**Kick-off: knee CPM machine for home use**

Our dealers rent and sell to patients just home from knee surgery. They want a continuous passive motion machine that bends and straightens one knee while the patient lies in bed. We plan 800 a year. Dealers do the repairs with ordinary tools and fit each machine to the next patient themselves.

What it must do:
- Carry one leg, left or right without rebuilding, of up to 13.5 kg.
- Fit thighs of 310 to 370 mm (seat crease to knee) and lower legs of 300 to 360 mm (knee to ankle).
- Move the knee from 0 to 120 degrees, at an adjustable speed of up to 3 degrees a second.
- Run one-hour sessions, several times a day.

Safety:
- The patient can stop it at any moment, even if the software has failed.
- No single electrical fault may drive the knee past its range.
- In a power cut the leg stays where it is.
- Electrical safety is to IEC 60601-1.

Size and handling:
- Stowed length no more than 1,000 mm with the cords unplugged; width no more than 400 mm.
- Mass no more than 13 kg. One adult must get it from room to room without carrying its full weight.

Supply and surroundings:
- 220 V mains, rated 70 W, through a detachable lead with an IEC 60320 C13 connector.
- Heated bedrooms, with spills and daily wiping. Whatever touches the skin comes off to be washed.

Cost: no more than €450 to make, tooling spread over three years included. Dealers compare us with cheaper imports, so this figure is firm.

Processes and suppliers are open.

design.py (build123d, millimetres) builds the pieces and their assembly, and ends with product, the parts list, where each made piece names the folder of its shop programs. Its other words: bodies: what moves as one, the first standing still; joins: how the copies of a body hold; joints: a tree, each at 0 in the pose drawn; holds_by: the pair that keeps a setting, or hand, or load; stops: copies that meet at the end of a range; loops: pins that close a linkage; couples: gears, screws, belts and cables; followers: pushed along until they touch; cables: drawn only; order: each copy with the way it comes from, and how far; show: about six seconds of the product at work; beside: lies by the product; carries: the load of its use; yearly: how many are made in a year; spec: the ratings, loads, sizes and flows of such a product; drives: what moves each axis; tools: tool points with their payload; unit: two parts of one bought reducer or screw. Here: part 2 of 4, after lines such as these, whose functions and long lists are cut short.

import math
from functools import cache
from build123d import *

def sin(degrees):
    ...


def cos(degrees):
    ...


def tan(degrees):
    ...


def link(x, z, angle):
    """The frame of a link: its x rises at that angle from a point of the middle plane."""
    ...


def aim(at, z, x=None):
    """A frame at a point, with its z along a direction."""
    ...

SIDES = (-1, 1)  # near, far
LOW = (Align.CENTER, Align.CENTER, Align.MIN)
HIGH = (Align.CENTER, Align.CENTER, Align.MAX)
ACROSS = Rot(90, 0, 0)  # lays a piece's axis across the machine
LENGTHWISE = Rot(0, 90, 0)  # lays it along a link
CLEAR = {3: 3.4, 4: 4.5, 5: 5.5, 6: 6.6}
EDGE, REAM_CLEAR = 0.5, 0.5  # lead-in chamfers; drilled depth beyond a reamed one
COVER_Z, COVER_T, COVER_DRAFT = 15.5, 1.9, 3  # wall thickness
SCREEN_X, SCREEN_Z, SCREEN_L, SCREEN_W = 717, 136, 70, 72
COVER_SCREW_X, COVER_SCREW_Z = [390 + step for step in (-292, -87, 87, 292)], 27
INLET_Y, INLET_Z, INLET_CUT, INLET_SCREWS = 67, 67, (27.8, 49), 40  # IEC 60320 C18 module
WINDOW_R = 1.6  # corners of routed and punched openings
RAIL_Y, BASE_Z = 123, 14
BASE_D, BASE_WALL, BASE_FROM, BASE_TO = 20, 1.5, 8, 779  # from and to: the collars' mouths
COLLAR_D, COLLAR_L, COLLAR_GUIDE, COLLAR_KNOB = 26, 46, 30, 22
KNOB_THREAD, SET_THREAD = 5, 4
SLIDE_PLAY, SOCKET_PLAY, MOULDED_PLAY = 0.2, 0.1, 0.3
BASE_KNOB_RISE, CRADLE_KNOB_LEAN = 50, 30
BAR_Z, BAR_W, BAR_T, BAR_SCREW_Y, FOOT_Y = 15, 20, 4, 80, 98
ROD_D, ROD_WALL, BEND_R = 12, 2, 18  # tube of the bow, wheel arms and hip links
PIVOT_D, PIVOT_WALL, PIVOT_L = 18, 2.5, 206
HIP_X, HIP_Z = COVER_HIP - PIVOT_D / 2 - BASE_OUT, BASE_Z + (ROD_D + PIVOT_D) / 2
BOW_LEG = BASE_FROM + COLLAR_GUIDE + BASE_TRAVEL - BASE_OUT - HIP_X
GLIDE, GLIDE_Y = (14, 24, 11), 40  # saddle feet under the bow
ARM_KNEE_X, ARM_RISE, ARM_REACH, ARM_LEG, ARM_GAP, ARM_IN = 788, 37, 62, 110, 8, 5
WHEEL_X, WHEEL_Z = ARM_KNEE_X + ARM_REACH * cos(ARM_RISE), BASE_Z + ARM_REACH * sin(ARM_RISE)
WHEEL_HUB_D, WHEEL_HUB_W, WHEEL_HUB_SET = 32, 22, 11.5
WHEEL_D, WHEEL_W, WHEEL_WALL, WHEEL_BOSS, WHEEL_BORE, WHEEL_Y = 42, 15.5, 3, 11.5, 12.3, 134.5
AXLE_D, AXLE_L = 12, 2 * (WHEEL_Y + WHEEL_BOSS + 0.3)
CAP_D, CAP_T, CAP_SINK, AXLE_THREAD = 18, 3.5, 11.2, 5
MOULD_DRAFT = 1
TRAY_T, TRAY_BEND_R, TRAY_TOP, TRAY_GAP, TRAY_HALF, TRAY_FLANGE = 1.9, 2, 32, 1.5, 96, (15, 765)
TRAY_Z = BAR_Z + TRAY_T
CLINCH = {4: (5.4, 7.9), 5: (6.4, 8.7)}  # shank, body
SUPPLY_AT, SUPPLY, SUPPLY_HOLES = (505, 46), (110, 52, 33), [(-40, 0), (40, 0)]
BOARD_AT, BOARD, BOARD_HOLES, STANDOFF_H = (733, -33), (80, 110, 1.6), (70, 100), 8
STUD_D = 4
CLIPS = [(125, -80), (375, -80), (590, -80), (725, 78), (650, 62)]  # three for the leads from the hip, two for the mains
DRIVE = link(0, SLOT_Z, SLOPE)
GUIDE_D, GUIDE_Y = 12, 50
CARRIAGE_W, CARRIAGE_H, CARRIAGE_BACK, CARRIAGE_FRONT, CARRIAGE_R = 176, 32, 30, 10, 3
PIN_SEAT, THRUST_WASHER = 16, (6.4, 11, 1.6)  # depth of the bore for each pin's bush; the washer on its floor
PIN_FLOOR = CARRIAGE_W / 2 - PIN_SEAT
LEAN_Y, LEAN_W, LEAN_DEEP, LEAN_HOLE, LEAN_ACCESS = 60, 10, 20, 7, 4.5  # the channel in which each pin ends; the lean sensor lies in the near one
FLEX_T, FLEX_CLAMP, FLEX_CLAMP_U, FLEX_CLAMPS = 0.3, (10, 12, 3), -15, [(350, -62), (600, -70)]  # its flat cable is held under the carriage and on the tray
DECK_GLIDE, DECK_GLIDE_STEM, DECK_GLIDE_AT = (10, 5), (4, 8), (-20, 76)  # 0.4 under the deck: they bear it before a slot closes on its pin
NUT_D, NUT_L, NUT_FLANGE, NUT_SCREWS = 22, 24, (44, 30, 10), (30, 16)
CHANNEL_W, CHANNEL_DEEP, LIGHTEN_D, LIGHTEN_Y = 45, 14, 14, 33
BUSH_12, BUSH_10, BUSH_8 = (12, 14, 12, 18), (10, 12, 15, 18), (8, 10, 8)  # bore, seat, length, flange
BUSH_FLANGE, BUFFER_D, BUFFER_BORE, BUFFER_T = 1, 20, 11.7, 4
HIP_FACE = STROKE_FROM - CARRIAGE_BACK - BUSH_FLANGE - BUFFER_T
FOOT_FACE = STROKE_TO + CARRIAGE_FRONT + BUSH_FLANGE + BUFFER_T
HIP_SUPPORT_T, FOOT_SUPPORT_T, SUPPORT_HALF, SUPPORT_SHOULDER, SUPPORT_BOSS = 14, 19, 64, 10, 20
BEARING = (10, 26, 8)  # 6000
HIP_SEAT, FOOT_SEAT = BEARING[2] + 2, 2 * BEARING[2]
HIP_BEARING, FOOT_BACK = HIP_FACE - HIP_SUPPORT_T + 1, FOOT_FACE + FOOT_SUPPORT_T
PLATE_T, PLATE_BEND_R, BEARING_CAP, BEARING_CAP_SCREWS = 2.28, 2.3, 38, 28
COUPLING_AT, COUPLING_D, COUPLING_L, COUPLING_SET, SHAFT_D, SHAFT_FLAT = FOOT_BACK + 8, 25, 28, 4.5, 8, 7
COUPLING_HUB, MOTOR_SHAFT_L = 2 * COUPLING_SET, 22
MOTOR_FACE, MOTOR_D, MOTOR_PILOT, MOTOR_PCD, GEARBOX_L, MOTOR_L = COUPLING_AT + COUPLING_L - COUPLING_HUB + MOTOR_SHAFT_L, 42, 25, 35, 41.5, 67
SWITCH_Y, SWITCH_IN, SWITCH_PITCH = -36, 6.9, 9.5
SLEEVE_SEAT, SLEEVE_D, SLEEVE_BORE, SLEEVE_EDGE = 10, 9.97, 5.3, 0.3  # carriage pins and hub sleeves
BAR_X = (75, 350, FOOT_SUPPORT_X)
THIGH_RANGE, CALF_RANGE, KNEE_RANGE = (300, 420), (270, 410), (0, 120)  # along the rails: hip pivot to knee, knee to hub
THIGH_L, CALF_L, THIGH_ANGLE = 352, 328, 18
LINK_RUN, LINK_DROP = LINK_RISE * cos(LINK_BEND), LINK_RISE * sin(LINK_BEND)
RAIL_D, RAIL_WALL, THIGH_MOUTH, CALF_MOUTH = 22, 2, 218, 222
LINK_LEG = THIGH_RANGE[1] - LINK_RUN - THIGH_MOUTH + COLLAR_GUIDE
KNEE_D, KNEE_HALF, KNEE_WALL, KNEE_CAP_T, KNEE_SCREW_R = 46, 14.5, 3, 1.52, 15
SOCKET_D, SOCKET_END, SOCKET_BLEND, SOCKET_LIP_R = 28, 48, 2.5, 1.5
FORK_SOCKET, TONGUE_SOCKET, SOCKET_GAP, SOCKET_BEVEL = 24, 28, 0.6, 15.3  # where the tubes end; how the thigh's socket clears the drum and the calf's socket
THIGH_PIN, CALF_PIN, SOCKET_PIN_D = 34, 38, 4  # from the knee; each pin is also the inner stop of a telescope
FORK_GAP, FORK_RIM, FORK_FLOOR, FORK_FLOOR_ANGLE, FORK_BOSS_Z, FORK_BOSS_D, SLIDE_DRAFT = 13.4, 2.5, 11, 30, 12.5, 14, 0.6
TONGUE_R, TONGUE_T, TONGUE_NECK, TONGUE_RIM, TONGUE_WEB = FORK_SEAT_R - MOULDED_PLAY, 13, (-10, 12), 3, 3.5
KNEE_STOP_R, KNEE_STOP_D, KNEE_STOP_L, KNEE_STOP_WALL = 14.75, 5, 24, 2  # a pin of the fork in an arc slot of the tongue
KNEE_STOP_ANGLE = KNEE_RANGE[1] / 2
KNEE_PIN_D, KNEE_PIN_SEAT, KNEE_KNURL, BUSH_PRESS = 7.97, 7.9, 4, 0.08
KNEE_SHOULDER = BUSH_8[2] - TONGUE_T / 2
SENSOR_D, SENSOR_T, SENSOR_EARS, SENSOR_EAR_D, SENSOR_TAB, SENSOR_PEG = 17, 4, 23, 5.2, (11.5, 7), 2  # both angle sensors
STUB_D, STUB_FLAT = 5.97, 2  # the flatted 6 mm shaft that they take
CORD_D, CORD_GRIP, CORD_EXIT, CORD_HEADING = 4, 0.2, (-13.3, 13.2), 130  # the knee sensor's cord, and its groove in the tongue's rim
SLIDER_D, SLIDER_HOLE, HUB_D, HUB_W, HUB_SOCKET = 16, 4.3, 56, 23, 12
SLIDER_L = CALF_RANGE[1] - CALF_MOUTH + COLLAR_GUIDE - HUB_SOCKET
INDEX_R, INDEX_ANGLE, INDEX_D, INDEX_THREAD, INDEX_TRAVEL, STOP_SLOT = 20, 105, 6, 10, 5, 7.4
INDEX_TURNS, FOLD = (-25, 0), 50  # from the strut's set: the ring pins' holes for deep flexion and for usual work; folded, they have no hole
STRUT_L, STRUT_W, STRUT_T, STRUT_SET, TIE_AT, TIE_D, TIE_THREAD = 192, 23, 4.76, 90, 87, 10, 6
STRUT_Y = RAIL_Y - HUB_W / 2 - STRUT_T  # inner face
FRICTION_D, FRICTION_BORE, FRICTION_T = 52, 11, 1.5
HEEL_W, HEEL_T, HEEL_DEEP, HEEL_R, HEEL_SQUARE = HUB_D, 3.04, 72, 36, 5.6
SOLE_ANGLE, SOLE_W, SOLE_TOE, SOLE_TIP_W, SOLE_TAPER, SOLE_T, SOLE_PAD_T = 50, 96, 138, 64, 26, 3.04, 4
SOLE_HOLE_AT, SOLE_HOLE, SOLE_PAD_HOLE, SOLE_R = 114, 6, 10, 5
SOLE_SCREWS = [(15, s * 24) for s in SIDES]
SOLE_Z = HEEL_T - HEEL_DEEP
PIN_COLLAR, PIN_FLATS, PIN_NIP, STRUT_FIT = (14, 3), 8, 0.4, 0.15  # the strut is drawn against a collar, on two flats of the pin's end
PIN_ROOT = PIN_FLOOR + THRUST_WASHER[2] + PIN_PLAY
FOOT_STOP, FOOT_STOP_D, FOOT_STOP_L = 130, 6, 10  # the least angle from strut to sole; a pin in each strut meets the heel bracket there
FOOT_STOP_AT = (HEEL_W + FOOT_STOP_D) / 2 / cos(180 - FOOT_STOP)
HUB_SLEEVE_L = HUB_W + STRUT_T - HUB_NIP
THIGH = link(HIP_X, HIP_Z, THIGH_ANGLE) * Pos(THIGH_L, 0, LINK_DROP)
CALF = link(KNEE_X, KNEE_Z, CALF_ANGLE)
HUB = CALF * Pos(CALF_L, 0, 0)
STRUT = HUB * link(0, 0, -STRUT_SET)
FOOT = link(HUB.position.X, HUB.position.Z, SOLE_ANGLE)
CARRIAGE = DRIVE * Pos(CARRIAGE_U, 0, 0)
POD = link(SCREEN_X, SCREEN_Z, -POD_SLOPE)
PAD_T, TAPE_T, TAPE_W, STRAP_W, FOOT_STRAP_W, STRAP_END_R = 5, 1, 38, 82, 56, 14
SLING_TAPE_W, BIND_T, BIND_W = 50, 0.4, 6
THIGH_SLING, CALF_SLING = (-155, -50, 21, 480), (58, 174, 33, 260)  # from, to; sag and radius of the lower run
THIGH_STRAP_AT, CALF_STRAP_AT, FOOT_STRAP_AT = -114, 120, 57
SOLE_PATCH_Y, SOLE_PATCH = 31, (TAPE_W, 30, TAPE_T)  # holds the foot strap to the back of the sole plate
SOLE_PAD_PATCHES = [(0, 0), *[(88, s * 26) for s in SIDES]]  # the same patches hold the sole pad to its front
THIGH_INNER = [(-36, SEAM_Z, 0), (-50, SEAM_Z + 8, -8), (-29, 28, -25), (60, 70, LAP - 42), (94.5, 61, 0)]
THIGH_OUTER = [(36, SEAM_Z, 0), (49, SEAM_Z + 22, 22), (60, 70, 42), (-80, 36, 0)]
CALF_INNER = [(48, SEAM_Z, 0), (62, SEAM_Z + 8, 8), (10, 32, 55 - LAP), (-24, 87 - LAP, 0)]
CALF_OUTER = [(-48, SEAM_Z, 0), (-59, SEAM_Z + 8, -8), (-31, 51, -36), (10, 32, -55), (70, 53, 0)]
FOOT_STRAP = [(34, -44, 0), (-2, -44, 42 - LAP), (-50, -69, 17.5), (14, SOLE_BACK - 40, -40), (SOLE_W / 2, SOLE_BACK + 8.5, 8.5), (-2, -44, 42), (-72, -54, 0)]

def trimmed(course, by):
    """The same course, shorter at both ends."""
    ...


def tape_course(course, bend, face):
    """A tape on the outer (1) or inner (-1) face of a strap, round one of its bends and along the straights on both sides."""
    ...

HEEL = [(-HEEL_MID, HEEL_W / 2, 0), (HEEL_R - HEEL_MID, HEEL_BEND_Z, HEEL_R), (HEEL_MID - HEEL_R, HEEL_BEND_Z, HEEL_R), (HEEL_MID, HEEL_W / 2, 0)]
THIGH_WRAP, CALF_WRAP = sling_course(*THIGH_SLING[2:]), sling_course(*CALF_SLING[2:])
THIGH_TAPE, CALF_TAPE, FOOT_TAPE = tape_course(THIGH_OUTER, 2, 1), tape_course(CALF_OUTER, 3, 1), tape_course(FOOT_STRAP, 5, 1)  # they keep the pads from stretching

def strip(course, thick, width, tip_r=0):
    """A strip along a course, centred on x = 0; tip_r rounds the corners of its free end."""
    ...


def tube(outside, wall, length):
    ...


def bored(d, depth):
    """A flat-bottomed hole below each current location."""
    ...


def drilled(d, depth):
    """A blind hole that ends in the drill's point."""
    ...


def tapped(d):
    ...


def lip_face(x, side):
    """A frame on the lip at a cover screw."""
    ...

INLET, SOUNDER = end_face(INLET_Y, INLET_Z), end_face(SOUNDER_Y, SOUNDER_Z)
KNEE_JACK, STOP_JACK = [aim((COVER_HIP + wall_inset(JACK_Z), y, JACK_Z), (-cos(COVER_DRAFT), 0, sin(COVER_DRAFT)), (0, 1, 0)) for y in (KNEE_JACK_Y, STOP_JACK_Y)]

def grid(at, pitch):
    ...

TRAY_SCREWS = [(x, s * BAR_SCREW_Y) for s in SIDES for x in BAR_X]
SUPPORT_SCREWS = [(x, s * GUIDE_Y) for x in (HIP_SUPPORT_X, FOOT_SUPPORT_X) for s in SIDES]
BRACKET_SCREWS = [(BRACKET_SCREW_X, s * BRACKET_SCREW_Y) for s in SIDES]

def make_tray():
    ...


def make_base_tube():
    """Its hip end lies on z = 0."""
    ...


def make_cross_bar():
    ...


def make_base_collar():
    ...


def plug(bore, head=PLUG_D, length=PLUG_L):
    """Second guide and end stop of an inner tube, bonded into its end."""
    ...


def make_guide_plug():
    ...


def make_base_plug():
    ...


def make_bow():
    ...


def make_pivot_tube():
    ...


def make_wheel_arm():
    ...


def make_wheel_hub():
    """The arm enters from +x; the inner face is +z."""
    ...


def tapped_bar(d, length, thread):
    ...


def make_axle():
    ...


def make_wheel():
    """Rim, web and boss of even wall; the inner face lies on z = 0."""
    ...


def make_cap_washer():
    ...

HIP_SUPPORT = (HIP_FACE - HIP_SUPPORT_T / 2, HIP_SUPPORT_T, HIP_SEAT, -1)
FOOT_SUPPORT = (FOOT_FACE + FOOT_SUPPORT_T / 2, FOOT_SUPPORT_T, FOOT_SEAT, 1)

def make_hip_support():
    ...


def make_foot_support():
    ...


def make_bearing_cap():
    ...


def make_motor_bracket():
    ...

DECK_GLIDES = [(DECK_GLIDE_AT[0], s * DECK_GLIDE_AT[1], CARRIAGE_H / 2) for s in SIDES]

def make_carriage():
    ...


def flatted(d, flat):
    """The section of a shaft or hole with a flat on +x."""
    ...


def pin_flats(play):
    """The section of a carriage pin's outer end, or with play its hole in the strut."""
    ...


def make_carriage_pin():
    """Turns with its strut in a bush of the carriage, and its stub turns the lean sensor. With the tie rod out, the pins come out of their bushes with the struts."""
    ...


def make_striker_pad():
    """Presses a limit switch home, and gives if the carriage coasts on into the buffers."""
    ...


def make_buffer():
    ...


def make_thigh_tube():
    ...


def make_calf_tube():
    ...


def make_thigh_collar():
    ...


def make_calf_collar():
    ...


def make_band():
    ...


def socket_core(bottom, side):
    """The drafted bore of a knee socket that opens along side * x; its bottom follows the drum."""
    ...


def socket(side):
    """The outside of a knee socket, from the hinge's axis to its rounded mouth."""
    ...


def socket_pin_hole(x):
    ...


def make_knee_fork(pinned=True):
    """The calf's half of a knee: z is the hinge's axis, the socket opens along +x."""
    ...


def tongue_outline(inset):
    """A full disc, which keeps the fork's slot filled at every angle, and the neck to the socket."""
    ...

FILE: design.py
def stop_slot(wall):
    """The arc in which the stop pin runs, hidden between the fork's cheeks."""
    with BuildSketch() as slot:
        with BuildLine(mode=Mode.PRIVATE) as swing:
            CenterArc((0, 0), KNEE_STOP_R, KNEE_STOP_ANGLE - KNEE_RANGE[1], KNEE_RANGE[1] - KNEE_RANGE[0])
        SlotArc(swing.line.edge(), KNEE_STOP_D + MOULDED_PLAY + 2 * wall)
    return slot.sketch


def tongue_pocket():
    with BuildPart() as pocket:
        with BuildSketch(Plane.XY.offset(TONGUE_T / 2)):
            add(tongue_outline(TONGUE_RIM))
            add(stop_slot(KNEE_STOP_WALL), mode=Mode.SUBTRACT)
        extrude(amount=(TONGUE_WEB - TONGUE_T) / 2, taper=MOULD_DRAFT)
    return pocket.part


def make_knee_tongue(pinned=True):
    """The thigh's half of a knee; the socket opens along -x. The sensor is stuck in the pocket on +z, on two pegs; the bush lies in the boss on -z."""
    lean, deep, boss = tan(MOULD_DRAFT), (TONGUE_T - TONGUE_WEB) / 2, BUSH_8[1] / 2 + KNEE_WALL - 0.5
    with BuildPart() as tongue:
        with BuildSketch():  # the socket's closed end follows the drum, and is bevelled where the calf's socket comes near
            Rectangle(2 * SOCKET_END, 2 * SOCKET_D, align=(Align.MAX, Align.CENTER))
            Circle(KNEE_D / 2 + SOCKET_GAP, mode=Mode.SUBTRACT)
            with Locations(Rot(0, 0, 90 - KNEE_RANGE[1])):
                Rectangle(2 * SOCKET_BEVEL, 3 * KNEE_D, mode=Mode.SUBTRACT)
        extrude(amount=KNEE_HALF, taper=MOULD_DRAFT)
        add(socket(-1), mode=Mode.INTERSECT)
        extrude(tongue_outline(0), amount=TONGUE_T / 2, taper=MOULD_DRAFT)
        add(tongue_pocket(), mode=Mode.SUBTRACT)
        extrude(stop_slot(0), amount=TONGUE_T / 2, taper=-MOULD_DRAFT, mode=Mode.SUBTRACT)
        mirror(about=Plane.XY)
        add(socket_core(TONGUE_SOCKET, -1), mode=Mode.SUBTRACT)
        with Locations((0, 0, -TONGUE_WEB / 2)):
            Cone(boss, boss + deep * lean, deep, align=HIGH)
        Cylinder((BUSH_8[1] - BUSH_PRESS) / 2, TONGUE_T, mode=Mode.SUBTRACT)
        with Locations((0, 0, TONGUE_WEB / 2)), GridLocations(0, SENSOR_EARS, 1, 2):
            Cone(SENSOR_PEG / 2 + SENSOR_T * lean, SENSOR_PEG / 2, SENSOR_T, align=LOW)
        with BuildSketch(Plane.XY.offset(TONGUE_WEB / 2)), Locations(CORD_EXIT):
            Rectangle(2 * TONGUE_RIM, CORD_D - CORD_GRIP, rotation=CORD_HEADING)
        extrude(amount=deep, taper=-MOULD_DRAFT, mode=Mode.SUBTRACT)
        if pinned:
            socket_pin_hole(-THIGH_PIN)
    return tongue.part


def make_knee_pin():
    """Its thick end is knurled and pressed into one cheek of the fork; its flatted end passes the sensor and lies in the other."""
    with BuildPart() as pin:
        with Locations((0, 0, KNEE_SHOULDER)):
            Cylinder(KNEE_PIN_D / 2, FORK_BOSS_Z + KNEE_SHOULDER, align=HIGH)
            Cylinder(STUB_D / 2, FORK_BOSS_Z - KNEE_SHOULDER, align=LOW)
        chamfer(pin.edges().filter_by(GeomType.CIRCLE).filter_by(lambda e: e.radius > STUB_D / 2 + EDGE or e.arc_center.Z > KNEE_SHOULDER + EDGE), EDGE)
        with Locations((STUB_FLAT + STUB_D / 2, 0, KNEE_SHOULDER)):
            Box(STUB_D, STUB_D, FORK_BOSS_Z, align=LOW, mode=Mode.SUBTRACT)
    return pin.part


def knee_cap_outline():
    with BuildSketch() as face:
        Circle(KNEE_D / 2 - 0.25)
        with GridLocations(2 * KNEE_SCREW_R, 0, 2, 1):
            Circle(2.5 / 2, mode=Mode.SUBTRACT)
    return face.sketch


def make_knee_cap():
    with BuildPart() as cap:
        extrude(knee_cap_outline(), amount=KNEE_CAP_T)
    return cap.part


def make_calf_slider():
    """Its hub end lies on z = 0."""
    with BuildPart() as slider:
        add(tube(SLIDER_D, RAIL_WALL, SLIDER_L))
        with Locations(aim((SLIDER_D / 2, 0, INDEX_R - HUB_SOCKET), (1, 0, 0))):
            bored(SLIDER_HOLE, SLIDER_D / 2)
    return slider.part


def make_calf_plug():
    return plug(SLIDER_D - 2 * RAIL_WALL)


def make_near_hub():
    """The outer face is +z; the slider enters from -x."""
    with BuildPart() as hub:
        Cylinder(HUB_D / 2, HUB_W)
        Cylinder(SLEEVE_SEAT / 2, HUB_W, mode=Mode.SUBTRACT)
        chamfer(hub.edges().filter_by(GeomType.CIRCLE), EDGE)
        with Locations(aim((-HUB_D / 2, 0, 0), (-1, 0, 0))):
            drilled(SLIDER_D, HUB_D / 2 - HUB_SOCKET + REAM_CLEAR)
            bored(SLIDER_D + SOCKET_PLAY, HUB_D / 2 - HUB_SOCKET)
        with PolarLocations(INDEX_R, 1, INDEX_ANGLE):
            Cylinder(INDEX_THREAD / 2, HUB_W, mode=Mode.SUBTRACT)  # M10 x 1 for the ring pin
        with Locations((-INDEX_R, 0, 0)):
            bored(SET_THREAD, HUB_W / 2)  # a set screw pins the slider
        with Locations(aim((INDEX_R, 0, -HUB_W / 2), (0, 0, -1))):
            tapped(SET_THREAD)  # the head of a screw limits the fold
    return hub.part


def make_far_hub():
    with BuildPart() as hub:
        mirror(make_near_hub(), about=Plane.XY)
    return hub.part


def make_hub_sleeve():
    with BuildPart() as spacer:
        add(tube(SLEEVE_D, (SLEEVE_D - SLEEVE_BORE) / 2, HUB_SLEEVE_L))
        chamfer(spacer.edges().filter_by(GeomType.CIRCLE), SLEEVE_EDGE)
    return spacer.part


INDEX_HOLES = [(INDEX_R * cos(INDEX_ANGLE + STRUT_SET + a), INDEX_R * sin(INDEX_ANGLE + STRUT_SET + a)) for a in INDEX_TURNS]
STRUT_BORES = [((0, 0), SLEEVE_SEAT + SOCKET_PLAY), ((FOOT_STOP_AT, 0), FOOT_STOP_D), *[(at, INDEX_D + SLIDE_PLAY) for at in INDEX_HOLES]]


def strut_outline():
    with BuildSketch() as face:
        Circle(HUB_D / 2)
        with Locations((STRUT_L / 2, 0)):
            SlotCenterToCenter(STRUT_L, STRUT_W)
        fillet(face.vertices().filter_by(lambda v: 0 < v.X < HUB_D / 2), 3)
        with Locations((TIE_AT, 0)):
            Circle(CLEAR[TIE_THREAD] / 2, mode=Mode.SUBTRACT)
        with Locations((STRUT_L, 0)):
            add(pin_flats(STRUT_FIT), mode=Mode.SUBTRACT)
        with BuildLine(mode=Mode.PRIVATE) as swing:
            CenterArc((0, 0), INDEX_R, STRUT_SET + INDEX_TURNS[0], FOLD - INDEX_TURNS[0])
        SlotArc(swing.line.edge(), STOP_SLOT, mode=Mode.SUBTRACT)
    return face.sketch


def make_strut():
    with BuildPart() as strut:
        extrude(strut_outline(), amount=STRUT_T)
        for at, d in STRUT_BORES:
            with Locations((*at, STRUT_T)):
                bored(d, STRUT_T)
    return strut.part


def make_tie_rod():
    return tapped_bar(TIE_D, 2 * STRUT_Y, TIE_THREAD)


def make_friction_washer():
    return tube(FRICTION_D, (FRICTION_D - FRICTION_BORE) / 2, FRICTION_T)


def make_heel_bracket():
    with BuildPart() as bracket:
        add(strip(HEEL, HEEL_T, HEEL_W))
        with BuildSketch(Plane.XZ):  # round ends, and square holes for the bolts' necks
            Rectangle(HEEL_W, HEEL_W / 2, align=(Align.CENTER, Align.MIN))
            Circle(HEEL_W / 2, mode=Mode.SUBTRACT)
            Rectangle(HEEL_SQUARE, HEEL_SQUARE)
        extrude(amount=RAIL_Y, both=True, mode=Mode.SUBTRACT)
        with Locations(*[(x, y, SOLE_Z) for x, y in SOLE_SCREWS]):
            bored(CLEAR[5], HEEL_T)
    return bracket.part


def sole_corners():
    half = [(-HEEL_W / 2, SOLE_W / 2), (SOLE_TOE - SOLE_TAPER, SOLE_W / 2), (SOLE_TOE, SOLE_TIP_W / 2)]
    return [(x, -y) for x, y in half] + half[::-1]


def sole_outline(screw_hole):
    with BuildSketch() as face:
        Polygon(*sole_corners(), align=None)
        fillet(face.vertices(), SOLE_R)
        with Locations(*SOLE_SCREWS):
            Circle(screw_hole / 2, mode=Mode.SUBTRACT)
        with Locations((SOLE_HOLE_AT, 0)):
            Circle(SOLE_HOLE / 2, mode=Mode.SUBTRACT)
    return face.sketch


def make_sole_plate():
    with BuildPart() as plate:
        extrude(sole_outline(CLINCH[5][0]), amount=SOLE_T)
    return plate.part


def make_sole_pad():
    with BuildPart() as pad:
        extrude(sole_outline(SOLE_PAD_HOLE), amount=SOLE_PAD_T)
    return pad.part


# Course, thickness, width and tip radius of each padded piece
PADS = {"thigh_sling": (THIGH_WRAP, PAD_T, THIGH_SLING[1] - THIGH_SLING[0], 0), "calf_sling": (CALF_WRAP, PAD_T, CALF_SLING[1] - CALF_SLING[0], STRAP_END_R),
        "thigh_inner_strap": (THIGH_INNER, PAD_T, STRAP_W, 0), "thigh_outer_strap": (THIGH_OUTER, PAD_T, STRAP_W, STRAP_END_R),
        "calf_inner_strap": (CALF_INNER, PAD_T, STRAP_W, STRAP_END_R), "calf_outer_strap": (CALF_OUTER, PAD_T, STRAP_W, STRAP_END_R),
        "foot_strap": (FOOT_STRAP, PAD_T, FOOT_STRAP_W, STRAP_END_R)}
SOFT = {**PADS, "thigh_tape": (THIGH_TAPE, TAPE_T, TAPE_W, 0), "calf_tape": (CALF_TAPE, TAPE_T, TAPE_W, 0), "foot_tape": (FOOT_TAPE, TAPE_T, TAPE_W, 0)}
# Each closure: the pad and bend that carry its loop tape, on the outside of the inner lap; those that carry its hook tape, facing it; their width
CLOSURES = {"thigh_sling": (("thigh_sling", 1), ("thigh_sling", 6), SLING_TAPE_W), "calf_sling": (("calf_sling", 1), ("calf_sling", 6), SLING_TAPE_W),
            "thigh_strap": (("thigh_inner_strap", 3), ("thigh_outer_strap", 2), TAPE_W), "calf_strap": (("calf_inner_strap", 2), ("calf_outer_strap", 3), TAPE_W),
            "foot_strap": (("foot_strap", 1), ("foot_strap", 5), TAPE_W)}


def make_thigh_sling():
    return strip(*SOFT["thigh_sling"])


def make_calf_sling():
    return strip(*SOFT["calf_sling"])


def make_thigh_inner_strap():
    return strip(*SOFT["thigh_inner_strap"])


def make_thigh_outer_strap():
    return strip(*SOFT["thigh_outer_strap"])


def make_calf_inner_strap():
    return strip(*SOFT["calf_inner_strap"])


def make_calf_outer_strap():
    return strip(*SOFT["calf_outer_strap"])


def make_foot_strap():
    return strip(*SOFT["foot_strap"])


def make_thigh_tape():
    return strip(*SOFT["thigh_tape"])


def make_calf_tape():
    return strip(*SOFT["calf_tape"])


def make_foot_tape():
    return strip(*SOFT["foot_tape"])


# ======== Bought parts

def loop_tape(closure):
    (pad, bend), _, width = CLOSURES[closure]
    return strip(tape_course(PADS[pad][0], bend, 1), TAPE_T, width)


def hook_tape(closure):
    _, (pad, bend), width = CLOSURES[closure]
    return strip(tape_course(PADS[pad][0], bend, -1), TAPE_T, width)


def make_sole_patch():
    with BuildPart() as part:
        Box(*SOLE_PATCH, align=HIGH)
    return part.part


def binding(pad):
    """Tape that is folded over all edges of a pad and stitched through."""
    course, thick, width, tip_r = PADS[pad]
    with BuildPart() as part:
        add(strip(trimmed(course, -BIND_T), thick + 2 * BIND_T, width + 2 * BIND_T, tip_r and tip_r + BIND_T))
        add(strip(trimmed(course, BIND_W), thick + 3 * BIND_T, width - 2 * BIND_W, tip_r and tip_r - BIND_W), mode=Mode.SUBTRACT)
        add(strip(*PADS[pad]), mode=Mode.SUBTRACT)
    return part.part


HEADS = {"cap": {2: (3.8, 2), 4: (7, 4), 5: (8.5, 5), 6: (10, 6)}, "button": {3: (5.7, 1.65), 5: (9.5, 2.75)},
         "pan": {2.2: (4.2, 1.8), 4: (8, 3.1)}, "sunk": {3: (6.72, 1.86), 5: (11.2, 3.1)}}


@cache
def screw(head, d, length):
    """A cap, button, pan, sunk or set screw; the face that bears, or the top of a sunk or set one, lies on z = 0."""
    wide, high = HEADS[head][d] if head in HEADS else (d, 0)
    with BuildPart() as part:
        Cylinder(d / 2, length, align=HIGH)
        chamfer(part.edges().group_by(Axis.Z)[0], 0.12 * d)
        if head == "sunk":
            Cone(d / 2, wide / 2, high, align=HIGH)
        elif high:
            Cylinder(wide / 2, high, align=LOW)
            fillet(part.edges().group_by(Axis.Z)[-1], high * (0.1 if head == "cap" else 0.75))
        with BuildSketch(Plane.XY.offset(0 if head == "sunk" else high)):
            if head == "pan":
                Rectangle(d, d / 4)
                Rectangle(d / 4, d)
            else:
                RegularPolygon(d * {"cap": 0.4, "set": 0.25}.get(head, 0.3), 6, major_radius=False)
        extrude(amount=-min(0.45 * d, 0.7 * high or d), mode=Mode.SUBTRACT)
    return part.part


@cache
def nut(d, flats, high):
    with BuildPart() as part:
        with BuildSketch():
            RegularPolygon(flats / 2, 6, major_radius=False)
            Circle(d / 2, mode=Mode.SUBTRACT)
        extrude(amount=high)
    return part.part


@cache
def ring(bore, outside, high):
    return tube(outside, (outside - bore) / 2, high)


@cache
def dowel(d, length):
    with BuildPart() as part:
        Cylinder(d / 2, length, align=LOW)
        chamfer(part.edges().filter_by(GeomType.CIRCLE), d / 10)
    return part.part


@cache
def clinch_nut(d):
    with BuildPart() as part:
        Cylinder(CLINCH[d][1] / 2, 2, align=LOW)
        Cylinder(CLINCH[d][0] / 2, 0.9, align=HIGH)
        Cylinder(d / 2, 6, mode=Mode.SUBTRACT)
    return part.part


@cache
def bush(bore, seat, length, flange):
    with BuildPart() as part:
        Cylinder(seat / 2, length - BUSH_FLANGE, align=HIGH)
        chamfer(part.edges().group_by(Axis.Z)[0], 0.3)
        Cylinder(flange / 2, BUSH_FLANGE, align=LOW)
        Cylinder(bore / 2 + 0.03, 2 * length, mode=Mode.SUBTRACT)  # E10 once it is pressed in
    return part.part


def make_foot():
    with BuildPart() as part:
        Cone(8.4, 10, BAR_Z - BAR_T, align=HIGH)
    return part.part


def make_glide():
    with BuildPart() as part:
        Box(*GLIDE, align=LOW)
        fillet(part.edges().filter_by(Axis.Z), 3)
        with Locations(Pos(0, 0, BASE_Z) * ACROSS):
            Cylinder(ROD_D / 2, GLIDE[1], mode=Mode.SUBTRACT)
    return part.part


def make_deck_glide():
    with BuildPart() as part:
        Cylinder(DECK_GLIDE[0] / 2, DECK_GLIDE[1], align=LOW)
        fillet(part.edges().group_by(Axis.Z)[-1], 4)
        Cylinder(DECK_GLIDE_STEM[0] / 2, DECK_GLIDE_STEM[1], align=HIGH)
        chamfer(part.edges().group_by(Axis.Z)[0], EDGE)
        with BuildSketch(Plane.XY.offset(DECK_GLIDE[1])):
            RegularPolygon(1.25, 6, major_radius=False)
        extrude(amount=-3, mode=Mode.SUBTRACT)
    return part.part


def make_wing_nut():
    with BuildPart() as part:
        Cone(5, 4, 6.5, align=LOW)
        with BuildSketch(Plane.XZ) as wings:
            Polygon((-3.5, 2.3), (3.5, 2.3), (12.5, 9), (12.5, 13), (8, 13), (3, 6.5), (-3, 6.5), (-8, 13), (-12.5, 13), (-12.5, 9), align=None)
            fillet(wings.vertices().group_by(Axis.Y)[-1], 2)
        extrude(amount=1, both=True)
        Cylinder(2.5, 20, mode=Mode.SUBTRACT)
    return part.part


def make_hub_bolt():
    with BuildPart() as part:
        Cylinder(6.5, 3, align=LOW)
        fillet(part.edges().group_by(Axis.Z)[-1], 2.6)
        Box(5.4, 5.4, 4, align=HIGH)
        Cylinder(2.5, 40, align=HIGH)
    return part.part


KNOB_STUD, KNOB_NECK, KNOB_H, KNOB_D = 10, 3, 11, 22


def make_knob():
    with BuildPart() as part:
        with BuildSketch(Plane.XY.offset(KNOB_NECK + 1)) as star:
            Circle(KNOB_D / 2)
            with PolarLocations(KNOB_D / 2 + 0.5, 6):
                Circle(4, mode=Mode.SUBTRACT)
            fillet(star.vertices(), 1.2)
        extrude(amount=KNOB_H - KNOB_NECK - 3)
        with Locations((0, 0, KNOB_NECK)):
            Cylinder(5.5, KNOB_H - KNOB_NECK, align=LOW)
        fillet(part.edges().group_by(Axis.Z)[-1], 1.8)
        Cylinder(3, 7, align=LOW, mode=Mode.SUBTRACT)
    return part.part


def make_knob_stud():
    with BuildPart() as part:
        Cylinder(2.5, KNOB_STUD, align=HIGH)
        chamfer(part.edges().group_by(Axis.Z)[0], 0.5)
        Cylinder(3, 7, align=LOW)
    return part.part


INDEX_HEX, INDEX_EYE, RING_R = 10, 16, 14


def make_ring_pin_body():
    with BuildPart() as part:
        with BuildSketch():
            RegularPolygon(6, 6, major_radius=False)
        extrude(amount=INDEX_HEX)
        Cylinder(INDEX_THREAD / 2, HUB_W - 0.3, align=HIGH)
        Cylinder(INDEX_D / 2 + 0.02, 3 * HUB_W, mode=Mode.SUBTRACT)
    return part.part


def make_ring_pin():
    with BuildPart() as part:
        with Locations((0, 0, INDEX_HEX)):
            Cylinder(INDEX_D / 2 - 0.02, INDEX_HEX + HUB_W + INDEX_TRAVEL - EDGE, align=HIGH)
            Cylinder(4.5, 10, align=LOW)
        chamfer(part.edges().group_by(Axis.Z)[0] + part.edges().group_by(Axis.Z)[-1], EDGE)
        with Locations(Pos(0, 0, INDEX_EYE) * LENGTHWISE):
            Cylinder(2, 10, mode=Mode.SUBTRACT)
    return part.part


def make_pull_ring():
    with BuildPart() as part:
        Torus(RING_R, 1.1)
    return part.part


JOURNAL_END, SCREW_END = HIP_BEARING - 3, COUPLING_AT + COUPLING_HUB


def make_lead_screw():
    """Rolled Tr16 x 4, with journals of 10 for 6000 bearings, a circlip groove, M10 x 1 and a flatted end."""
    steps = [(JOURNAL_END, 10), (HIP_BEARING - 1.05, 9.6), (HIP_BEARING, 10), (HIP_BEARING + BEARING[2], 14), (HIP_FACE, 16), (FOOT_FACE - 1, 14),
             (FOOT_BACK - FOOT_SEAT, 10), (COUPLING_AT - 0.5, SHAFT_D), (SCREW_END, 0)]
    with BuildPart() as part:
        for (start, d), (end, _) in zip(steps, steps[1:]):
            with Locations((0, 0, start)):
                Cylinder(d / 2, end - start, align=LOW)
        with Locations((-SHAFT_FLAT, 0, SCREW_END)):
            Box(SHAFT_D, SHAFT_D, COUPLING_HUB, align=HIGH, mode=Mode.SUBTRACT)
    return part.part


def make_circlip():
    with BuildPart() as part:
        add(ring(9.6, 13.6, 1))
        with Locations((6, 0, 0)):
            Box(4, 1.5, 1, align=LOW, mode=Mode.SUBTRACT)
    return part.part


def make_lead_nut():
    with BuildPart() as part:
        with BuildSketch():
            Circle(NUT_FLANGE[0] / 2)
            Rectangle(*NUT_FLANGE[:2], mode=Mode.INTERSECT)
            with GridLocations(*NUT_SCREWS, 2, 2):
                Circle(CLEAR[4] / 2, mode=Mode.SUBTRACT)
        extrude(amount=NUT_FLANGE[2])
        Cylinder(NUT_D / 2, NUT_L, align=HIGH)
        Cylinder(8.1, 2 * NUT_L, mode=Mode.SUBTRACT)
    return part.part


def make_coupling():
    """An Oldham coupling: two hubs, and between them a disc that slides on their crossed tenons."""
    with BuildPart() as part:
        add(ring(SHAFT_D, COUPLING_D, COUPLING_L))
        with Locations((0, 0, COUPLING_HUB)):
            add(ring(COUPLING_D - 1, COUPLING_D, COUPLING_L - 2 * COUPLING_HUB), mode=Mode.SUBTRACT)
        with Locations(*[aim((-COUPLING_D / 2, 0, z), (-1, 0, 0)) for z in (COUPLING_SET, COUPLING_L - COUPLING_SET)]):
            bored(4, COUPLING_D / 2)
    return part.part


MOTOR_SCREWS = [(MOTOR_PCD / 2 * cos(a), MOTOR_PCD / 2 * sin(a)) for a in range(45, 360, 90)]
MOTOR_TAB = (14, GEARBOX_L + MOTOR_L + 6)


def make_gearbox():
    with BuildPart() as part:
        Cylinder(MOTOR_D / 2, GEARBOX_L, align=HIGH)
        chamfer(part.edges().filter_by(GeomType.CIRCLE), 0.4)
        Cylinder(MOTOR_PILOT / 2, 2.5, align=LOW)
        with Locations(*MOTOR_SCREWS):
            bored(4, 8)
        Cylinder(SHAFT_D / 2 + 0.1, 16, mode=Mode.SUBTRACT)
    return part.part


def make_motor():
    with BuildPart() as part:
        with Locations((0, 0, -GEARBOX_L)):
            Cylinder(MOTOR_D / 2 - 0.1, MOTOR_L, align=HIGH)
        fillet(part.edges().group_by(Axis.Z)[0], 1.2)
        with Locations((0, 0, -GEARBOX_L - MOTOR_L)):
            Cylinder(6.7, 2, align=HIGH)  # rear bearing
            with GridLocations(2 * MOTOR_TAB[0], 0, 2, 1):
                Box(0.5, 3.8, 6, align=HIGH)  # terminals
    return part.part


def make_motor_shaft():
    with BuildPart() as part:
        with Locations((0, 0, -7.9)):
            Cylinder(SHAFT_D / 2, MOTOR_SHAFT_L + 7.9, align=LOW)
        chamfer(part.edges().group_by(Axis.Z)[-1], 0.4)
        with Locations((SHAFT_FLAT, 0, MOTOR_SHAFT_L)):
            Box(SHAFT_D, SHAFT_D, 16, align=HIGH, mode=Mode.SUBTRACT)
    return part.part


SWITCH_T, SWITCH_TABS, SWITCH_BUTTON = 6.4, (-8, 0.8, 8), (-2.5, 8.9, 3.2)


def make_limit_switch():
    with BuildPart() as part:
        with Locations((0, 2.2, 0)):
            Box(19.8, 10.2, SWITCH_T, align=LOW)
        with Locations((0, 0, SWITCH_T)), GridLocations(SWITCH_PITCH, 0, 2, 1):
            bored(2.35, SWITCH_T)
        with Locations(Pos(SWITCH_BUTTON) * Rot(-90, 0, 0)):
            bored(2.1, 3.9)
        with Locations(*[(x, -6.1, SWITCH_T / 2) for x in SWITCH_TABS]):
            Box(0.5, 6.4, 3.2)
    return part.part


def make_limit_plunger():
    with BuildPart() as part:
        with Locations(Pos(SWITCH_BUTTON) * Rot(-90, 0, 0)):
            Cylinder(1, 2.8, align=HIGH)
        fillet(part.edges().group_by(Axis.Y)[-1], 0.4)
    return part.part


SUPPLY_LEADS, SUPPLY_SLEEVE = {"24 V": -15, "mains": 15}, (9, 6)  # y of each pair of cores on the foot end

def make_supply():
    """Potted in a closed case: no vent and no bare terminal lies behind the cover's slots."""
    with BuildPart() as part:
        Box(*SUPPLY, align=LOW)
        fillet(part.edges().filter_by(Axis.Z), 3)
        fillet(part.edges().group_by(Axis.Z)[-1], 1.5)
        with Locations(*[Pos(SUPPLY[0] / 2, y, SUPPLY[2] / 2) * LENGTHWISE for y in SUPPLY_LEADS.values()]):
            Cylinder(SUPPLY_SLEEVE[0] / 2, SUPPLY_SLEEVE[1], align=LOW)
        with Locations(*[Location((x, y, 0), (180, 0, 0)) for x, y in SUPPLY_HOLES]):
            bored(3, 4)
    return part.part


CLIP_REACH, CLIP_BORE, CLIP_T = 10, 7, 2.4


def make_cable_clip():
    """A nylon P-clip about its stud; the cables pass along x at -y."""
    with BuildPart() as part:
        with BuildSketch(Plane.YZ):
            with Locations((5 - (CLIP_REACH + 5) / 2, CLIP_T / 2)):
                Rectangle(CLIP_REACH + 5, CLIP_T)
            with Locations((-CLIP_REACH, (CLIP_BORE + CLIP_T) / 2)):
                Circle((CLIP_BORE + CLIP_T) / 2 - 0.01)
                Circle(CLIP_BORE / 2, mode=Mode.SUBTRACT)
        extrude(amount=5, both=True)
        Cylinder(CLEAR[4] / 2, 2 * CLIP_T, mode=Mode.SUBTRACT)
    return part.part


TIE_BAND, TIE_X = (3.6, 1.2), -164  # the tie lies between the thigh's sling and its collar
CORD_Y = (RAIL_D + CORD_D) / 2


def make_cord_tie():
    """A cable tie round a rail and the cord beside it, at +x."""
    with BuildPart() as part:
        for grow, mode in ((TIE_BAND[1], Mode.ADD), (0, Mode.SUBTRACT)):
            with BuildSketch() as loop:
                Circle(RAIL_D / 2 + grow)
                with Locations((CORD_Y, 0)):
                    Circle(CORD_D / 2 + grow)
                lean = math.degrees(math.acos((RAIL_D - CORD_D) / 2 / CORD_Y))
                flank = [(x + (r + grow) * cos(lean), (r + grow) * sin(lean)) for x, r in ((CORD_Y, CORD_D / 2), (0, RAIL_D / 2))]
                Polygon(*flank, *[(x, -y) for x, y in flank[::-1]], align=None)
            extrude(loop.sketch, amount=TIE_BAND[0] / 2, both=True, mode=mode)
        with Locations((CORD_Y + CORD_D / 2 + 2.6, 0, 0)):
            Box(4.6, 6.4, 6.2)  # head
    return part.part


JACK_D, JACK_L, JACK_CUPS, JACK_NUT, CORD_PLUG_L = 12, 9.5, 10, (14, 2), 35  # GX12, measured from the back of the panel


def jack(pins):
    with BuildPart() as part:
        Cylinder(JACK_D / 2, JACK_L, align=LOW)
        chamfer(part.edges().group_by(Axis.Z)[-1], 0.4)
        Cylinder(JACK_D / 2, 6.5, align=HIGH)
        Cylinder(7.5, 2, align=HIGH)  # flange
        with Locations((0, 0, JACK_L)):
            bored(9.6, JACK_L - 1)
        with Locations((0, 0, -JACK_CUPS)), PolarLocations(2.7, pins):
            Cylinder(0.5, JACK_CUPS + JACK_L - 2, align=LOW)
    return part.part


def cord_plug(pins):
    with BuildPart() as part:
        with BuildSketch(Plane.XZ):
            Polygon((0, 1), (4.65, 1), (4.65, JACK_L), (JACK_D / 2, JACK_L), (JACK_D / 2, 4.5), (7.5, 4.5), (7.5, 13), (6.5, 13), (6.5, 24), (4.5, 27),
                    (4.5, CORD_PLUG_L), (CORD_D / 2, CORD_PLUG_L), (CORD_D / 2, 14), (0, 14), align=None)
        revolve(axis=Axis.Z)
        with PolarLocations(2.7, pins):
            Cylinder(0.53, JACK_L, align=LOW, mode=Mode.SUBTRACT)
        with Locations((0, 0, CORD_PLUG_L - 3.5)):
            Box(13, 5, 5)  # cable clamp
            Cylinder(CORD_D / 2, 5, mode=Mode.SUBTRACT)
    return part.part


HAND_STOP_D, HAND_STOP_L, STOP_BUTTON_D, STOP_TRAVEL = 26, 95, 18, 3


def make_hand_stop():
    """A grip for the patient's fist, with the button under the thumb at z = 0."""
    with BuildPart() as part:
        with BuildSketch(Plane.XZ) as half:
            Polygon((0, 0), (0, -HAND_STOP_L), (4, -HAND_STOP_L), (5, 15 - HAND_STOP_L), (HAND_STOP_D / 2, 35 - HAND_STOP_L), (HAND_STOP_D / 2, 0), align=None)
            fillet(half.vertices().group_by(Axis.X)[-1], 3)
        revolve(axis=Axis.Z)
        bored(STOP_BUTTON_D + SLIDE_PLAY, 2 * STOP_TRAVEL)
    return part.part


def make_stop_button():
    with BuildPart() as part:
        with Locations((0, 0, -STOP_TRAVEL)):
            Cylinder(STOP_BUTTON_D / 2, 3 * STOP_TRAVEL, align=LOW)
        fillet(part.edges().group_by(Axis.Z)[-1], 2)
    return part.part


def make_handset():
    """Starts and pauses the machine by radio."""
    with BuildPart() as part:
        with BuildSketch():
            RectangleRounded(60, 30, 10)
        extrude(amount=12)
        fillet(part.edges().filter_by(Plane.XY), 3)
        with GridLocations(20, 0, 2, 1), Locations((0, 0, 12)):
            Cylinder(6, 1, align=LOW)  # keys
    return part.part


INLET_FLANGE, ROCKER_AT, INLET_DEEP, INLET_BODY = 3, 14, 24, (27.1, 47.1, 2.3)
INLET_TABS = {"L": (-7, -15.5), "N": (7, -15.5), "L in": (-4, 10.5), "N in": (4, 10.5), "L out": (-4, 17.5), "N out": (4, 17.5)}


def make_inlet():
    """IEC 60320 C18, which takes a C13 connector but has no earth pin, with a drawer for two fuses and the well of a two-pole rocker."""
    with BuildPart() as part:
        with BuildSketch() as flange:
            Polygon((-15.5, -29), (15.5, -29), (24.5, 0), (15.5, 29), (-15.5, 29), (-24.5, 0), align=None)
            fillet(flange.vertices(), 2.5)
        extrude(amount=INLET_FLANGE)
        with BuildSketch():
            RectangleRounded(*INLET_BODY)
        extrude(amount=-INLET_DEEP)
        with BuildSketch(Plane.XY.offset(INLET_FLANGE)):
            with Locations((0, -13.5)):
                Polygon((-12.3, -8.3), (12.3, -8.3), (12.3, 3.3), (7.3, 8.3), (-7.3, 8.3), (-12.3, 3.3), align=None)
        extrude(amount=-16.5, mode=Mode.SUBTRACT)
        with Locations(*[(*INLET_TABS[pin], -14) for pin in ("L", "N")]):
            Box(2, 4, 15.5, align=LOW)
        with Locations(*[(*at, -INLET_DEEP) for at in INLET_TABS.values()]):
            Box(0.8, 4.8, 8, align=HIGH)
        with Locations((0, ROCKER_AT, INLET_FLANGE)):
            Box(19.2, 13, 18, mode=Mode.SUBTRACT)
        with Locations((0, 0, INLET_FLANGE)), GridLocations(INLET_SCREWS, 0, 2, 1):
            CounterSinkHole(CLEAR[3] / 2, HEADS["sunk"][3][0] / 2, counter_sink_angle=90)
        with BuildSketch(Plane.XY.offset(INLET_FLANGE)):
            Rectangle(24, 8)
            Rectangle(23, 7, mode=Mode.SUBTRACT)
        extrude(amount=-1.5, mode=Mode.SUBTRACT)
    return part.part


BOOT_FROM, BOOT_TO, BOOT_T, BOOT_GRIP, BOOT_NECK = 8, 60, 2, 0.7, (6, 8)  # behind the cover's face; the neck's bore and length


def make_inlet_boot():
    """Stretched by 5 % over the back of the inlet, it encloses the tabs and every core that has no sheath."""
    with BuildPart() as part:
        for wall, mode in ((BOOT_T, Mode.ADD), (0, Mode.SUBTRACT)):
            with BuildPart(mode=mode) as solid:
                with BuildSketch(Plane.XY.offset(-BOOT_FROM)):
                    RectangleRounded(*[size + 2 * (wall - BOOT_GRIP) for size in INLET_BODY[:2]], INLET_BODY[2] + wall - BOOT_GRIP)
                extrude(amount=BOOT_FROM + BOOT_T - BOOT_TO - wall)
                fillet(solid.edges().group_by(Axis.Z)[0], 2 + wall)
                with Locations((0, 0, -BOOT_FROM)):
                    Cylinder(BOOT_NECK[0] / 2 + wall, BOOT_TO + BOOT_NECK[1] - BOOT_FROM, align=HIGH)
    return part.part


def make_rocker():
    with BuildPart() as part:
        with BuildSketch(Plane.XZ):
            Polygon((-8.8, 3.2), (0, 1.8), (8.8, 3.2), (8.2, -3), (-8.2, -3), align=None)
        extrude(amount=6.4, both=True)
    return part.part


DISPLAY_FRAME, DISPLAY_SOCKET = (78, 80, 5), (24, -31)


def make_screen():
    with BuildPart() as part:
        with BuildSketch():
            RectangleRounded(SCREEN_L - 0.4, SCREEN_W - 0.8, WINDOW_R)
        extrude(amount=COVER_T - 0.3)
    return part.part


def make_display():
    with BuildPart() as part:
        Box(*DISPLAY_FRAME, align=HIGH)
        with Locations((0, 0, -DISPLAY_FRAME[2])):
            Box(DISPLAY_FRAME[0] - 4, DISPLAY_FRAME[1] - 4, 1.6, align=HIGH)  # its own board
            with Locations((*DISPLAY_SOCKET, -1.6)):
                Box(12, 6, 5, align=HIGH)  # four-way socket
    return part.part


ROTOR_D = 9


def make_angle_sensor():
    """A flat potentiometer for a flatted 6 mm shaft, with two ears."""
    with BuildPart() as part:
        with BuildSketch():
            Circle(SENSOR_D / 2)
            SlotCenterToCenter(SENSOR_EARS, SENSOR_EAR_D, rotation=90)
            Rectangle(*SENSOR_TAB, align=(Align.MAX, Align.CENTER))  # terminals
            Circle(ROTOR_D / 2 + 0.05, mode=Mode.SUBTRACT)
            with GridLocations(0, SENSOR_EARS, 1, 2):
                Circle(1.2, mode=Mode.SUBTRACT)
        extrude(amount=SENSOR_T)
    return part.part


def make_sensor_rotor():
    with BuildPart() as part:
        with BuildSketch():
            Circle(ROTOR_D / 2)
            add(flatted(STUB_D + 0.06, STUB_FLAT + 0.02), mode=Mode.SUBTRACT)
        extrude(amount=SENSOR_T)
    return part.part


def make_flex_clamp():
    """It sticks on by z = 0; the flat cable passes along x."""
    with BuildPart() as part:
        Box(*FLEX_CLAMP, align=LOW)
        with Locations((0, 0, FLEX_CLAMP[2] / 2)):
            Box(FLEX_CLAMP[0], 6, 2 * FLEX_T, mode=Mode.SUBTRACT)
    return part.part


# ======== Places

def sided(frame, x, y, z=0, out=1):
    """Both sides' frames at +-y on a link, with z outward (or inward) and x along the link."""
    return [frame * aim((x, s * y, z), (0, s * out, 0), (1, 0, 0)) for s in SIDES]


def on_rails(frame, x, toward, lean=None):
    """Both rails' frames at x on a link, with z along it; x points `lean` degrees outward from straight down."""
    return [frame * aim((x, s * RAIL_Y, 0), (toward, 0, 0), (0, 0, -1) if lean is None else (0, s * sin(lean), -cos(lean))) for s in SIDES]


def radial(frames, r, z):
    return [frame * aim((r, 0, z), (1, 0, 0), (0, 0, 1)) for frame in frames]


FLIP = Rot(180, 0, 0)
BASE, HIP = Pos(0, 0, BASE_Z), link(HIP_X, HIP_Z, THIGH_ANGLE)
BASE_COLLARS = on_rails(BASE, BASE_FROM, -1, 90 + BASE_KNOB_RISE) + on_rails(BASE, BASE_TO, 1, 90 + BASE_KNOB_RISE)
THIGH_COLLARS, CALF_COLLARS = on_rails(THIGH, -THIGH_MOUTH, -1, CRADLE_KNOB_LEAN), on_rails(CALF, CALF_MOUTH, 1, CRADLE_KNOB_LEAN)
KNOBS = radial(BASE_COLLARS + THIGH_COLLARS, ROD_D / 2 + KNOB_STUD, -COLLAR_KNOB) + radial(CALF_COLLARS, SLIDER_D / 2 + KNOB_STUD, -COLLAR_KNOB)
AXLE = link(WHEEL_X, WHEEL_Z, 180 + ARM_RISE)
WHEEL_HUBS = sided(AXLE, 0, RAIL_Y, out=-1)
CAPS = sided(AXLE, 0, AXLE_L / 2 + CAP_T) + sided(STRUT, STRUT_L, STRUT_Y + STRUT_T + CAP_T)
SCREW = DRIVE * LENGTHWISE
MOTOR = DRIVE * aim((MOTOR_FACE, 0, 0), (-1, 0, 0), (0, 0, 1))
NUT = CARRIAGE * aim((CHANNEL_DEEP - CARRIAGE_BACK, 0, 0), (-1, 0, 0), (0, 1, 0))
BEARINGS = [SCREW * Pos(0, 0, u) for u in (HIP_BEARING, FOOT_BACK - FOOT_SEAT, FOOT_BACK - BEARING[2])]
SWITCHES = [DRIVE * Pos(u + s * SWITCH_IN, SWITCH_Y, SUPPORT_SHOULDER) * Rot(0, 0, s * 90) for u, s in ((HIP_FACE, -1), (FOOT_FACE, 1))]
KNEES = [Pos(0, s * RAIL_Y, 0) * ACROSS for s in SIDES]
KNEE_FACES = [CALF * knee * face for knee in KNEES for face in (Pos(0, 0, 0), FLIP)]
RING_PINS = [frame * Rot(0, 0, turn) for frame, turn in zip(sided(HUB * link(0, 0, INDEX_ANGLE), INDEX_R, RAIL_Y + HUB_W / 2), (0, 120))]
SUPPLY_FRAME, BOARD_FRAME = Pos(*SUPPLY_AT, TRAY_Z), Pos(*BOARD_AT, BAR_Z + STANDOFF_H)
ROCKER = INLET * Pos(0, ROCKER_AT, INLET_FLANGE - 1)
DISPLAY = POD * Pos(0, 0, -COVER_T)
JACKS = [frame * Pos(0, 0, -COVER_T) for frame in (KNEE_JACK, STOP_JACK)]
HAND_STOP, HANDSET = Pos(300, 175, HAND_STOP_D / 2) * LENGTHWISE, Pos(360, 175, 0)  # they lie beside the far rail
SOCKET_PINS = [frame * Pos(x, s * RAIL_Y, -SOCKET_D / 2) for frame, x in ((THIGH, -THIGH_PIN), (CALF, CALF_PIN)) for s in SIDES]
KNEE_SENSOR, LEAN_SENSOR = THIGH * KNEES[1] * Pos(0, 0, TONGUE_WEB / 2), CARRIAGE * aim((0, -LEAN_Y, 0), (0, -1, 0), (-1, 0, 0))
CLAMPS = [CARRIAGE * Pos(FLEX_CLAMP_U, FLEX_CLAMPS[0][1], -CARRIAGE_H / 2) * FLIP, *[Pos(x, y, TRAY_Z) for x, y in FLEX_CLAMPS]]
ON_THIGH_SLING, ON_CALF_SLING = THIGH * Pos(sum(THIGH_SLING[:2]) / 2, 0, 0), CALF * Pos(sum(CALF_SLING[:2]) / 2, 0, 0)
ON_THIGH_STRAP, ON_CALF_STRAP, ON_FOOT_STRAP = THIGH * Pos(THIGH_STRAP_AT, 0, 0), CALF * Pos(CALF_STRAP_AT, 0, 0), FOOT * Pos(FOOT_STRAP_AT, 0, 0)
SOLE_PATCHES = [ON_FOOT_STRAP * Pos(0, SOLE_PATCH_Y, SOLE_Z), *[FOOT * Pos(x, y, SOLE_Z + SOLE_T) * FLIP for x, y in SOLE_PAD_PATCHES]]

if __name__ == "__main__":
    base_tube, cross_bar, base_collar, guide_plug = make_base_tube(), make_cross_bar(), make_base_collar(), make_guide_plug()
    wheel_arm, wheel_hub, wheel, cap_washer, foot = make_wheel_arm(), make_wheel_hub(), make_wheel(), make_cap_washer(), make_foot()
    knob, knob_stud, carriage_pin, buffer, cable_clip = make_knob(), make_knob_stud(), make_carriage_pin(), make_buffer(), make_cable_clip()
    limit_switch, limit_plunger, sole_patch, band = make_limit_switch(), make_limit_plunger(), make_sole_patch(), make_band()
    thigh_tube, thigh_collar, calf_tube, calf_collar = make_thigh_tube(), make_thigh_collar(), make_calf_tube(), make_calf_collar()
    knee_fork, knee_tongue, knee_pin, knee_cap = make_knee_fork(), make_knee_tongue(), make_knee_pin(), make_knee_cap()
    calf_slider, calf_plug, strut, friction_washer = make_calf_slider(), make_calf_plug(), make_strut(), make_friction_washer()
    ring_pin_body, ring_pin, pull_ring, hub_bolt, wing_nut = make_ring_pin_body(), make_ring_pin(), make_pull_ring(), make_hub_bolt(), make_wing_nut()
    glide, striker_pad, hub_sleeve, base_plug, deck_glide = make_glide(), make_striker_pad(), make_hub_sleeve(), make_base_plug(), make_deck_glide()
    angle_sensor, sensor_rotor, flex_clamp = make_angle_sensor(), make_sensor_rotor(), make_flex_clamp()
    assembly = Compound(children=[
        *[p * base_tube for p in on_rails(BASE, BASE_FROM + COLLAR_GUIDE, 1)],  # Base tube
        *[Pos(x, 0, BAR_Z) * cross_bar for x in BAR_X],  # Cross bar
        *[Pos(x, s * FOOT_Y, BAR_Z - BAR_T) * foot for x in BAR_X[::2] for s in SIDES],  # Rubber foot
        *[p * base_collar for p in BASE_COLLARS],  # Base collar
        *[p * knob for p in KNOBS],  # Star knob
        *[p * knob_stud for p in KNOBS],  # Knob stud
        BASE * Pos(HIP_X, 0, 0) * make_bow(),  # Bow-1
        *[Pos(HIP_X, s * GLIDE_Y, 0) * glide for s in SIDES],  # Glide
        HIP * Pos(0, PIVOT_L / 2, 0) * ACROSS * make_pivot_tube(),  # Pivot tube-1
        *[p * bush(*BUSH_12) for p in sided(HIP, 0, PIVOT_L / 2)],  # Hip bush
        *[p * base_plug for p in on_rails(BASE, HIP_X + BOW_LEG, -1) + on_rails(BASE, ARM_KNEE_X - ARM_LEG, 1)],  # Base plug
        *[p * guide_plug for p in on_rails(THIGH, LINK_RUN + LINK_LEG - THIGH_L, -1)],  # Guide plug
        *[BASE * Pos(ARM_KNEE_X, s * RAIL_Y, 0) * wheel_arm for s in SIDES],  # Wheel arm
        *[p * wheel_hub for p in WHEEL_HUBS],  # Wheel hub
        *[p * Pos(WHEEL_HUB_SET, 0, ROD_D / 2 + 5) * screw("set", 4, 5) for p in WHEEL_HUBS],  # Arm set screw
        *[p * aim((-AXLE_D / 2 - 8, 0, 0), (-1, 0, 0)) * screw("set", 4, 8) for p in WHEEL_HUBS],  # Axle set screw
        AXLE * ACROSS * make_axle(),  # Axle-1
        *[p * wheel for p in sided(AXLE, 0, WHEEL_Y)],  # Wheel
        *[p * cap_washer for p in CAPS],  # Cap washer
        *[p * screw("sunk", 5, 12) for p in CAPS[:2]],  # Cap washer screw
        *[p * screw("sunk", 5, 12) for p in CAPS[2:]],  # Pivot screw
        Pos(0, 0, 0) * make_tray(),  # Tray-1
        *[lip_face(x, s) * Pos(0, 0, -COVER_T - TRAY_T) * FLIP * clinch_nut(4) for s in SIDES for x in COVER_SCREW_X],  # Flange nut
        *[Pos(x, y, BAR_Z) * FLIP * clinch_nut(5) for x, y in BRACKET_SCREWS],  # Bracket nut
        *[Pos(x, y, BAR_Z) * ring(3, 4.2, STANDOFF_H) for x, y in grid(BOARD_AT, BOARD_HOLES)],  # Standoff
        *[Pos(x, y, BAR_Z) * dowel(STUD_D, 10) for x, y in CLIPS],  # Clip stud
        *[Pos(x, y, TRAY_Z) * Rot(0, 0, 180 * (y > 0)) * cable_clip for x, y in CLIPS],  # Cable clip
        *[Pos(x, y, TRAY_Z + CLIP_T) * nut(4, 7, 5) for x, y in CLIPS],  # Clip nut
        *[Pos(x, y, TRAY_Z) * screw("button", 5, 8) for x, y in TRAY_SCREWS],  # Tray screw
        DRIVE * Pos(HIP_SUPPORT[0], 0, 0) * make_hip_support(),  # Hip support-1
        DRIVE * Pos(FOOT_SUPPORT[0], 0, 0) * make_foot_support(),  # Foot support-1
        *[Pos(x, y, BAR_Z) * FLIP * screw("cap", 5, 12) for x, y in SUPPORT_SCREWS[:2]],  # Hip support screw
        *[Pos(x, y, BAR_Z - BAR_T) * FLIP * screw("cap", 5, 16) for x, y in SUPPORT_SCREWS[2:]],  # Foot support screw
        *[SCREW * Pos(0, s * GUIDE_Y, HIP_FACE - HIP_SUPPORT_T) * dowel(GUIDE_D - 0.01, FOOT_BACK - HIP_FACE + HIP_SUPPORT_T) for s in SIDES],  # Guide rod
        *[p * screw("set", 4, 8) for block in (HIP_SUPPORT, FOOT_SUPPORT) for p in sided(DRIVE, block[0], GUIDE_Y + GUIDE_D / 2 + 8)],  # Rod set screw
        *[SCREW * Pos(0, s * GUIDE_Y, u) * buffer for u in (HIP_FACE, FOOT_FACE - BUFFER_T) for s in SIDES],  # Buffer
        *[p * ring(15.3, BEARING[1], BEARING[2]) for p in BEARINGS],  # Bearing outer ring
        *[p * ring(BEARING[0], 15.1, BEARING[2]) for p in BEARINGS],  # Bearing inner ring
        SCREW * Pos(0, 0, FOOT_BACK) * make_bearing_cap(),  # Bearing cap-1
        *[SCREW * Pos(x, y, FOOT_BACK + PLATE_T) * screw("cap", 4, 10) for x, y in grid((0, 0), (BEARING_CAP_SCREWS,) * 2)],  # Bearing cap screw
        SCREW * make_lead_screw(),  # Lead screw-1
        SCREW * Pos(0, 0, HIP_BEARING - 1) * make_circlip(),  # Circlip-1
        SCREW * Pos(0, 0, FOOT_BACK) * ring(10.1, 14, 1),  # Shim ring-1
        SCREW * Pos(0, 0, FOOT_BACK + 1) * nut(10, 16, 5),  # Lock nut-1
        SCREW * Pos(0, 0, COUPLING_AT) * make_coupling(),  # Coupling-1
        *[DRIVE * Pos(COUPLING_AT + u, 0, SHAFT_FLAT - SHAFT_D / 2 + 8) * screw("set", 4, 8) for u in (COUPLING_SET, COUPLING_L - COUPLING_SET)],  # Coupling set screw
        Pos(0, 0, 0) * make_motor_bracket(),  # Motor bracket-1
        *[Pos(x, y, TRAY_Z + PLATE_T) * screw("cap", 5, 8) for x, y in BRACKET_SCREWS],  # Bracket screw
        MOTOR * make_gearbox(),  # Gearbox-1
        MOTOR * make_motor(),  # Motor-1
        MOTOR * make_motor_shaft(),  # Motor shaft-1
        *[MOTOR * Pos(x, y, PLATE_T) * screw("cap", 4, 8) for x, y in MOTOR_SCREWS],  # Motor screw
        CARRIAGE * make_carriage(),  # Carriage-1
        NUT * make_lead_nut(),  # Lead nut-1
        *[NUT * Pos(x, y, NUT_FLANGE[2]) * screw("cap", 4, 20) for x, y in grid((0, 0), NUT_SCREWS)],  # Lead nut screw
        *[CARRIAGE * aim((x, s * GUIDE_Y, 0), (x, 0, 0)) * bush(*BUSH_12) for x in (-CARRIAGE_BACK, CARRIAGE_FRONT) for s in SIDES],  # Carriage bush
        *[p * bush(*BUSH_10) for p in sided(CARRIAGE, 0, CARRIAGE_W / 2)],  # Strut bush
        *[p * ring(*THRUST_WASHER) for p in sided(CARRIAGE, 0, PIN_FLOOR)],  # Thrust washer
        *[p * carriage_pin for p in sided(STRUT, STRUT_L, PIN_ROOT)],  # Carriage pin
        LEAN_SENSOR * angle_sensor,  # Lean sensor-1
        sided(STRUT, STRUT_L, LEAN_Y)[0] * sensor_rotor,  # Lean rotor-1
        *[LEAN_SENSOR * Pos(0, s * SENSOR_EARS / 2, SENSOR_T) * screw("cap", 2, 8) for s in SIDES],  # Sensor screw
        *[p * flex_clamp for p in CLAMPS],  # Flat cable clamp
        *[CARRIAGE * Pos(p) * deck_glide for p in DECK_GLIDES],  # Deck glide
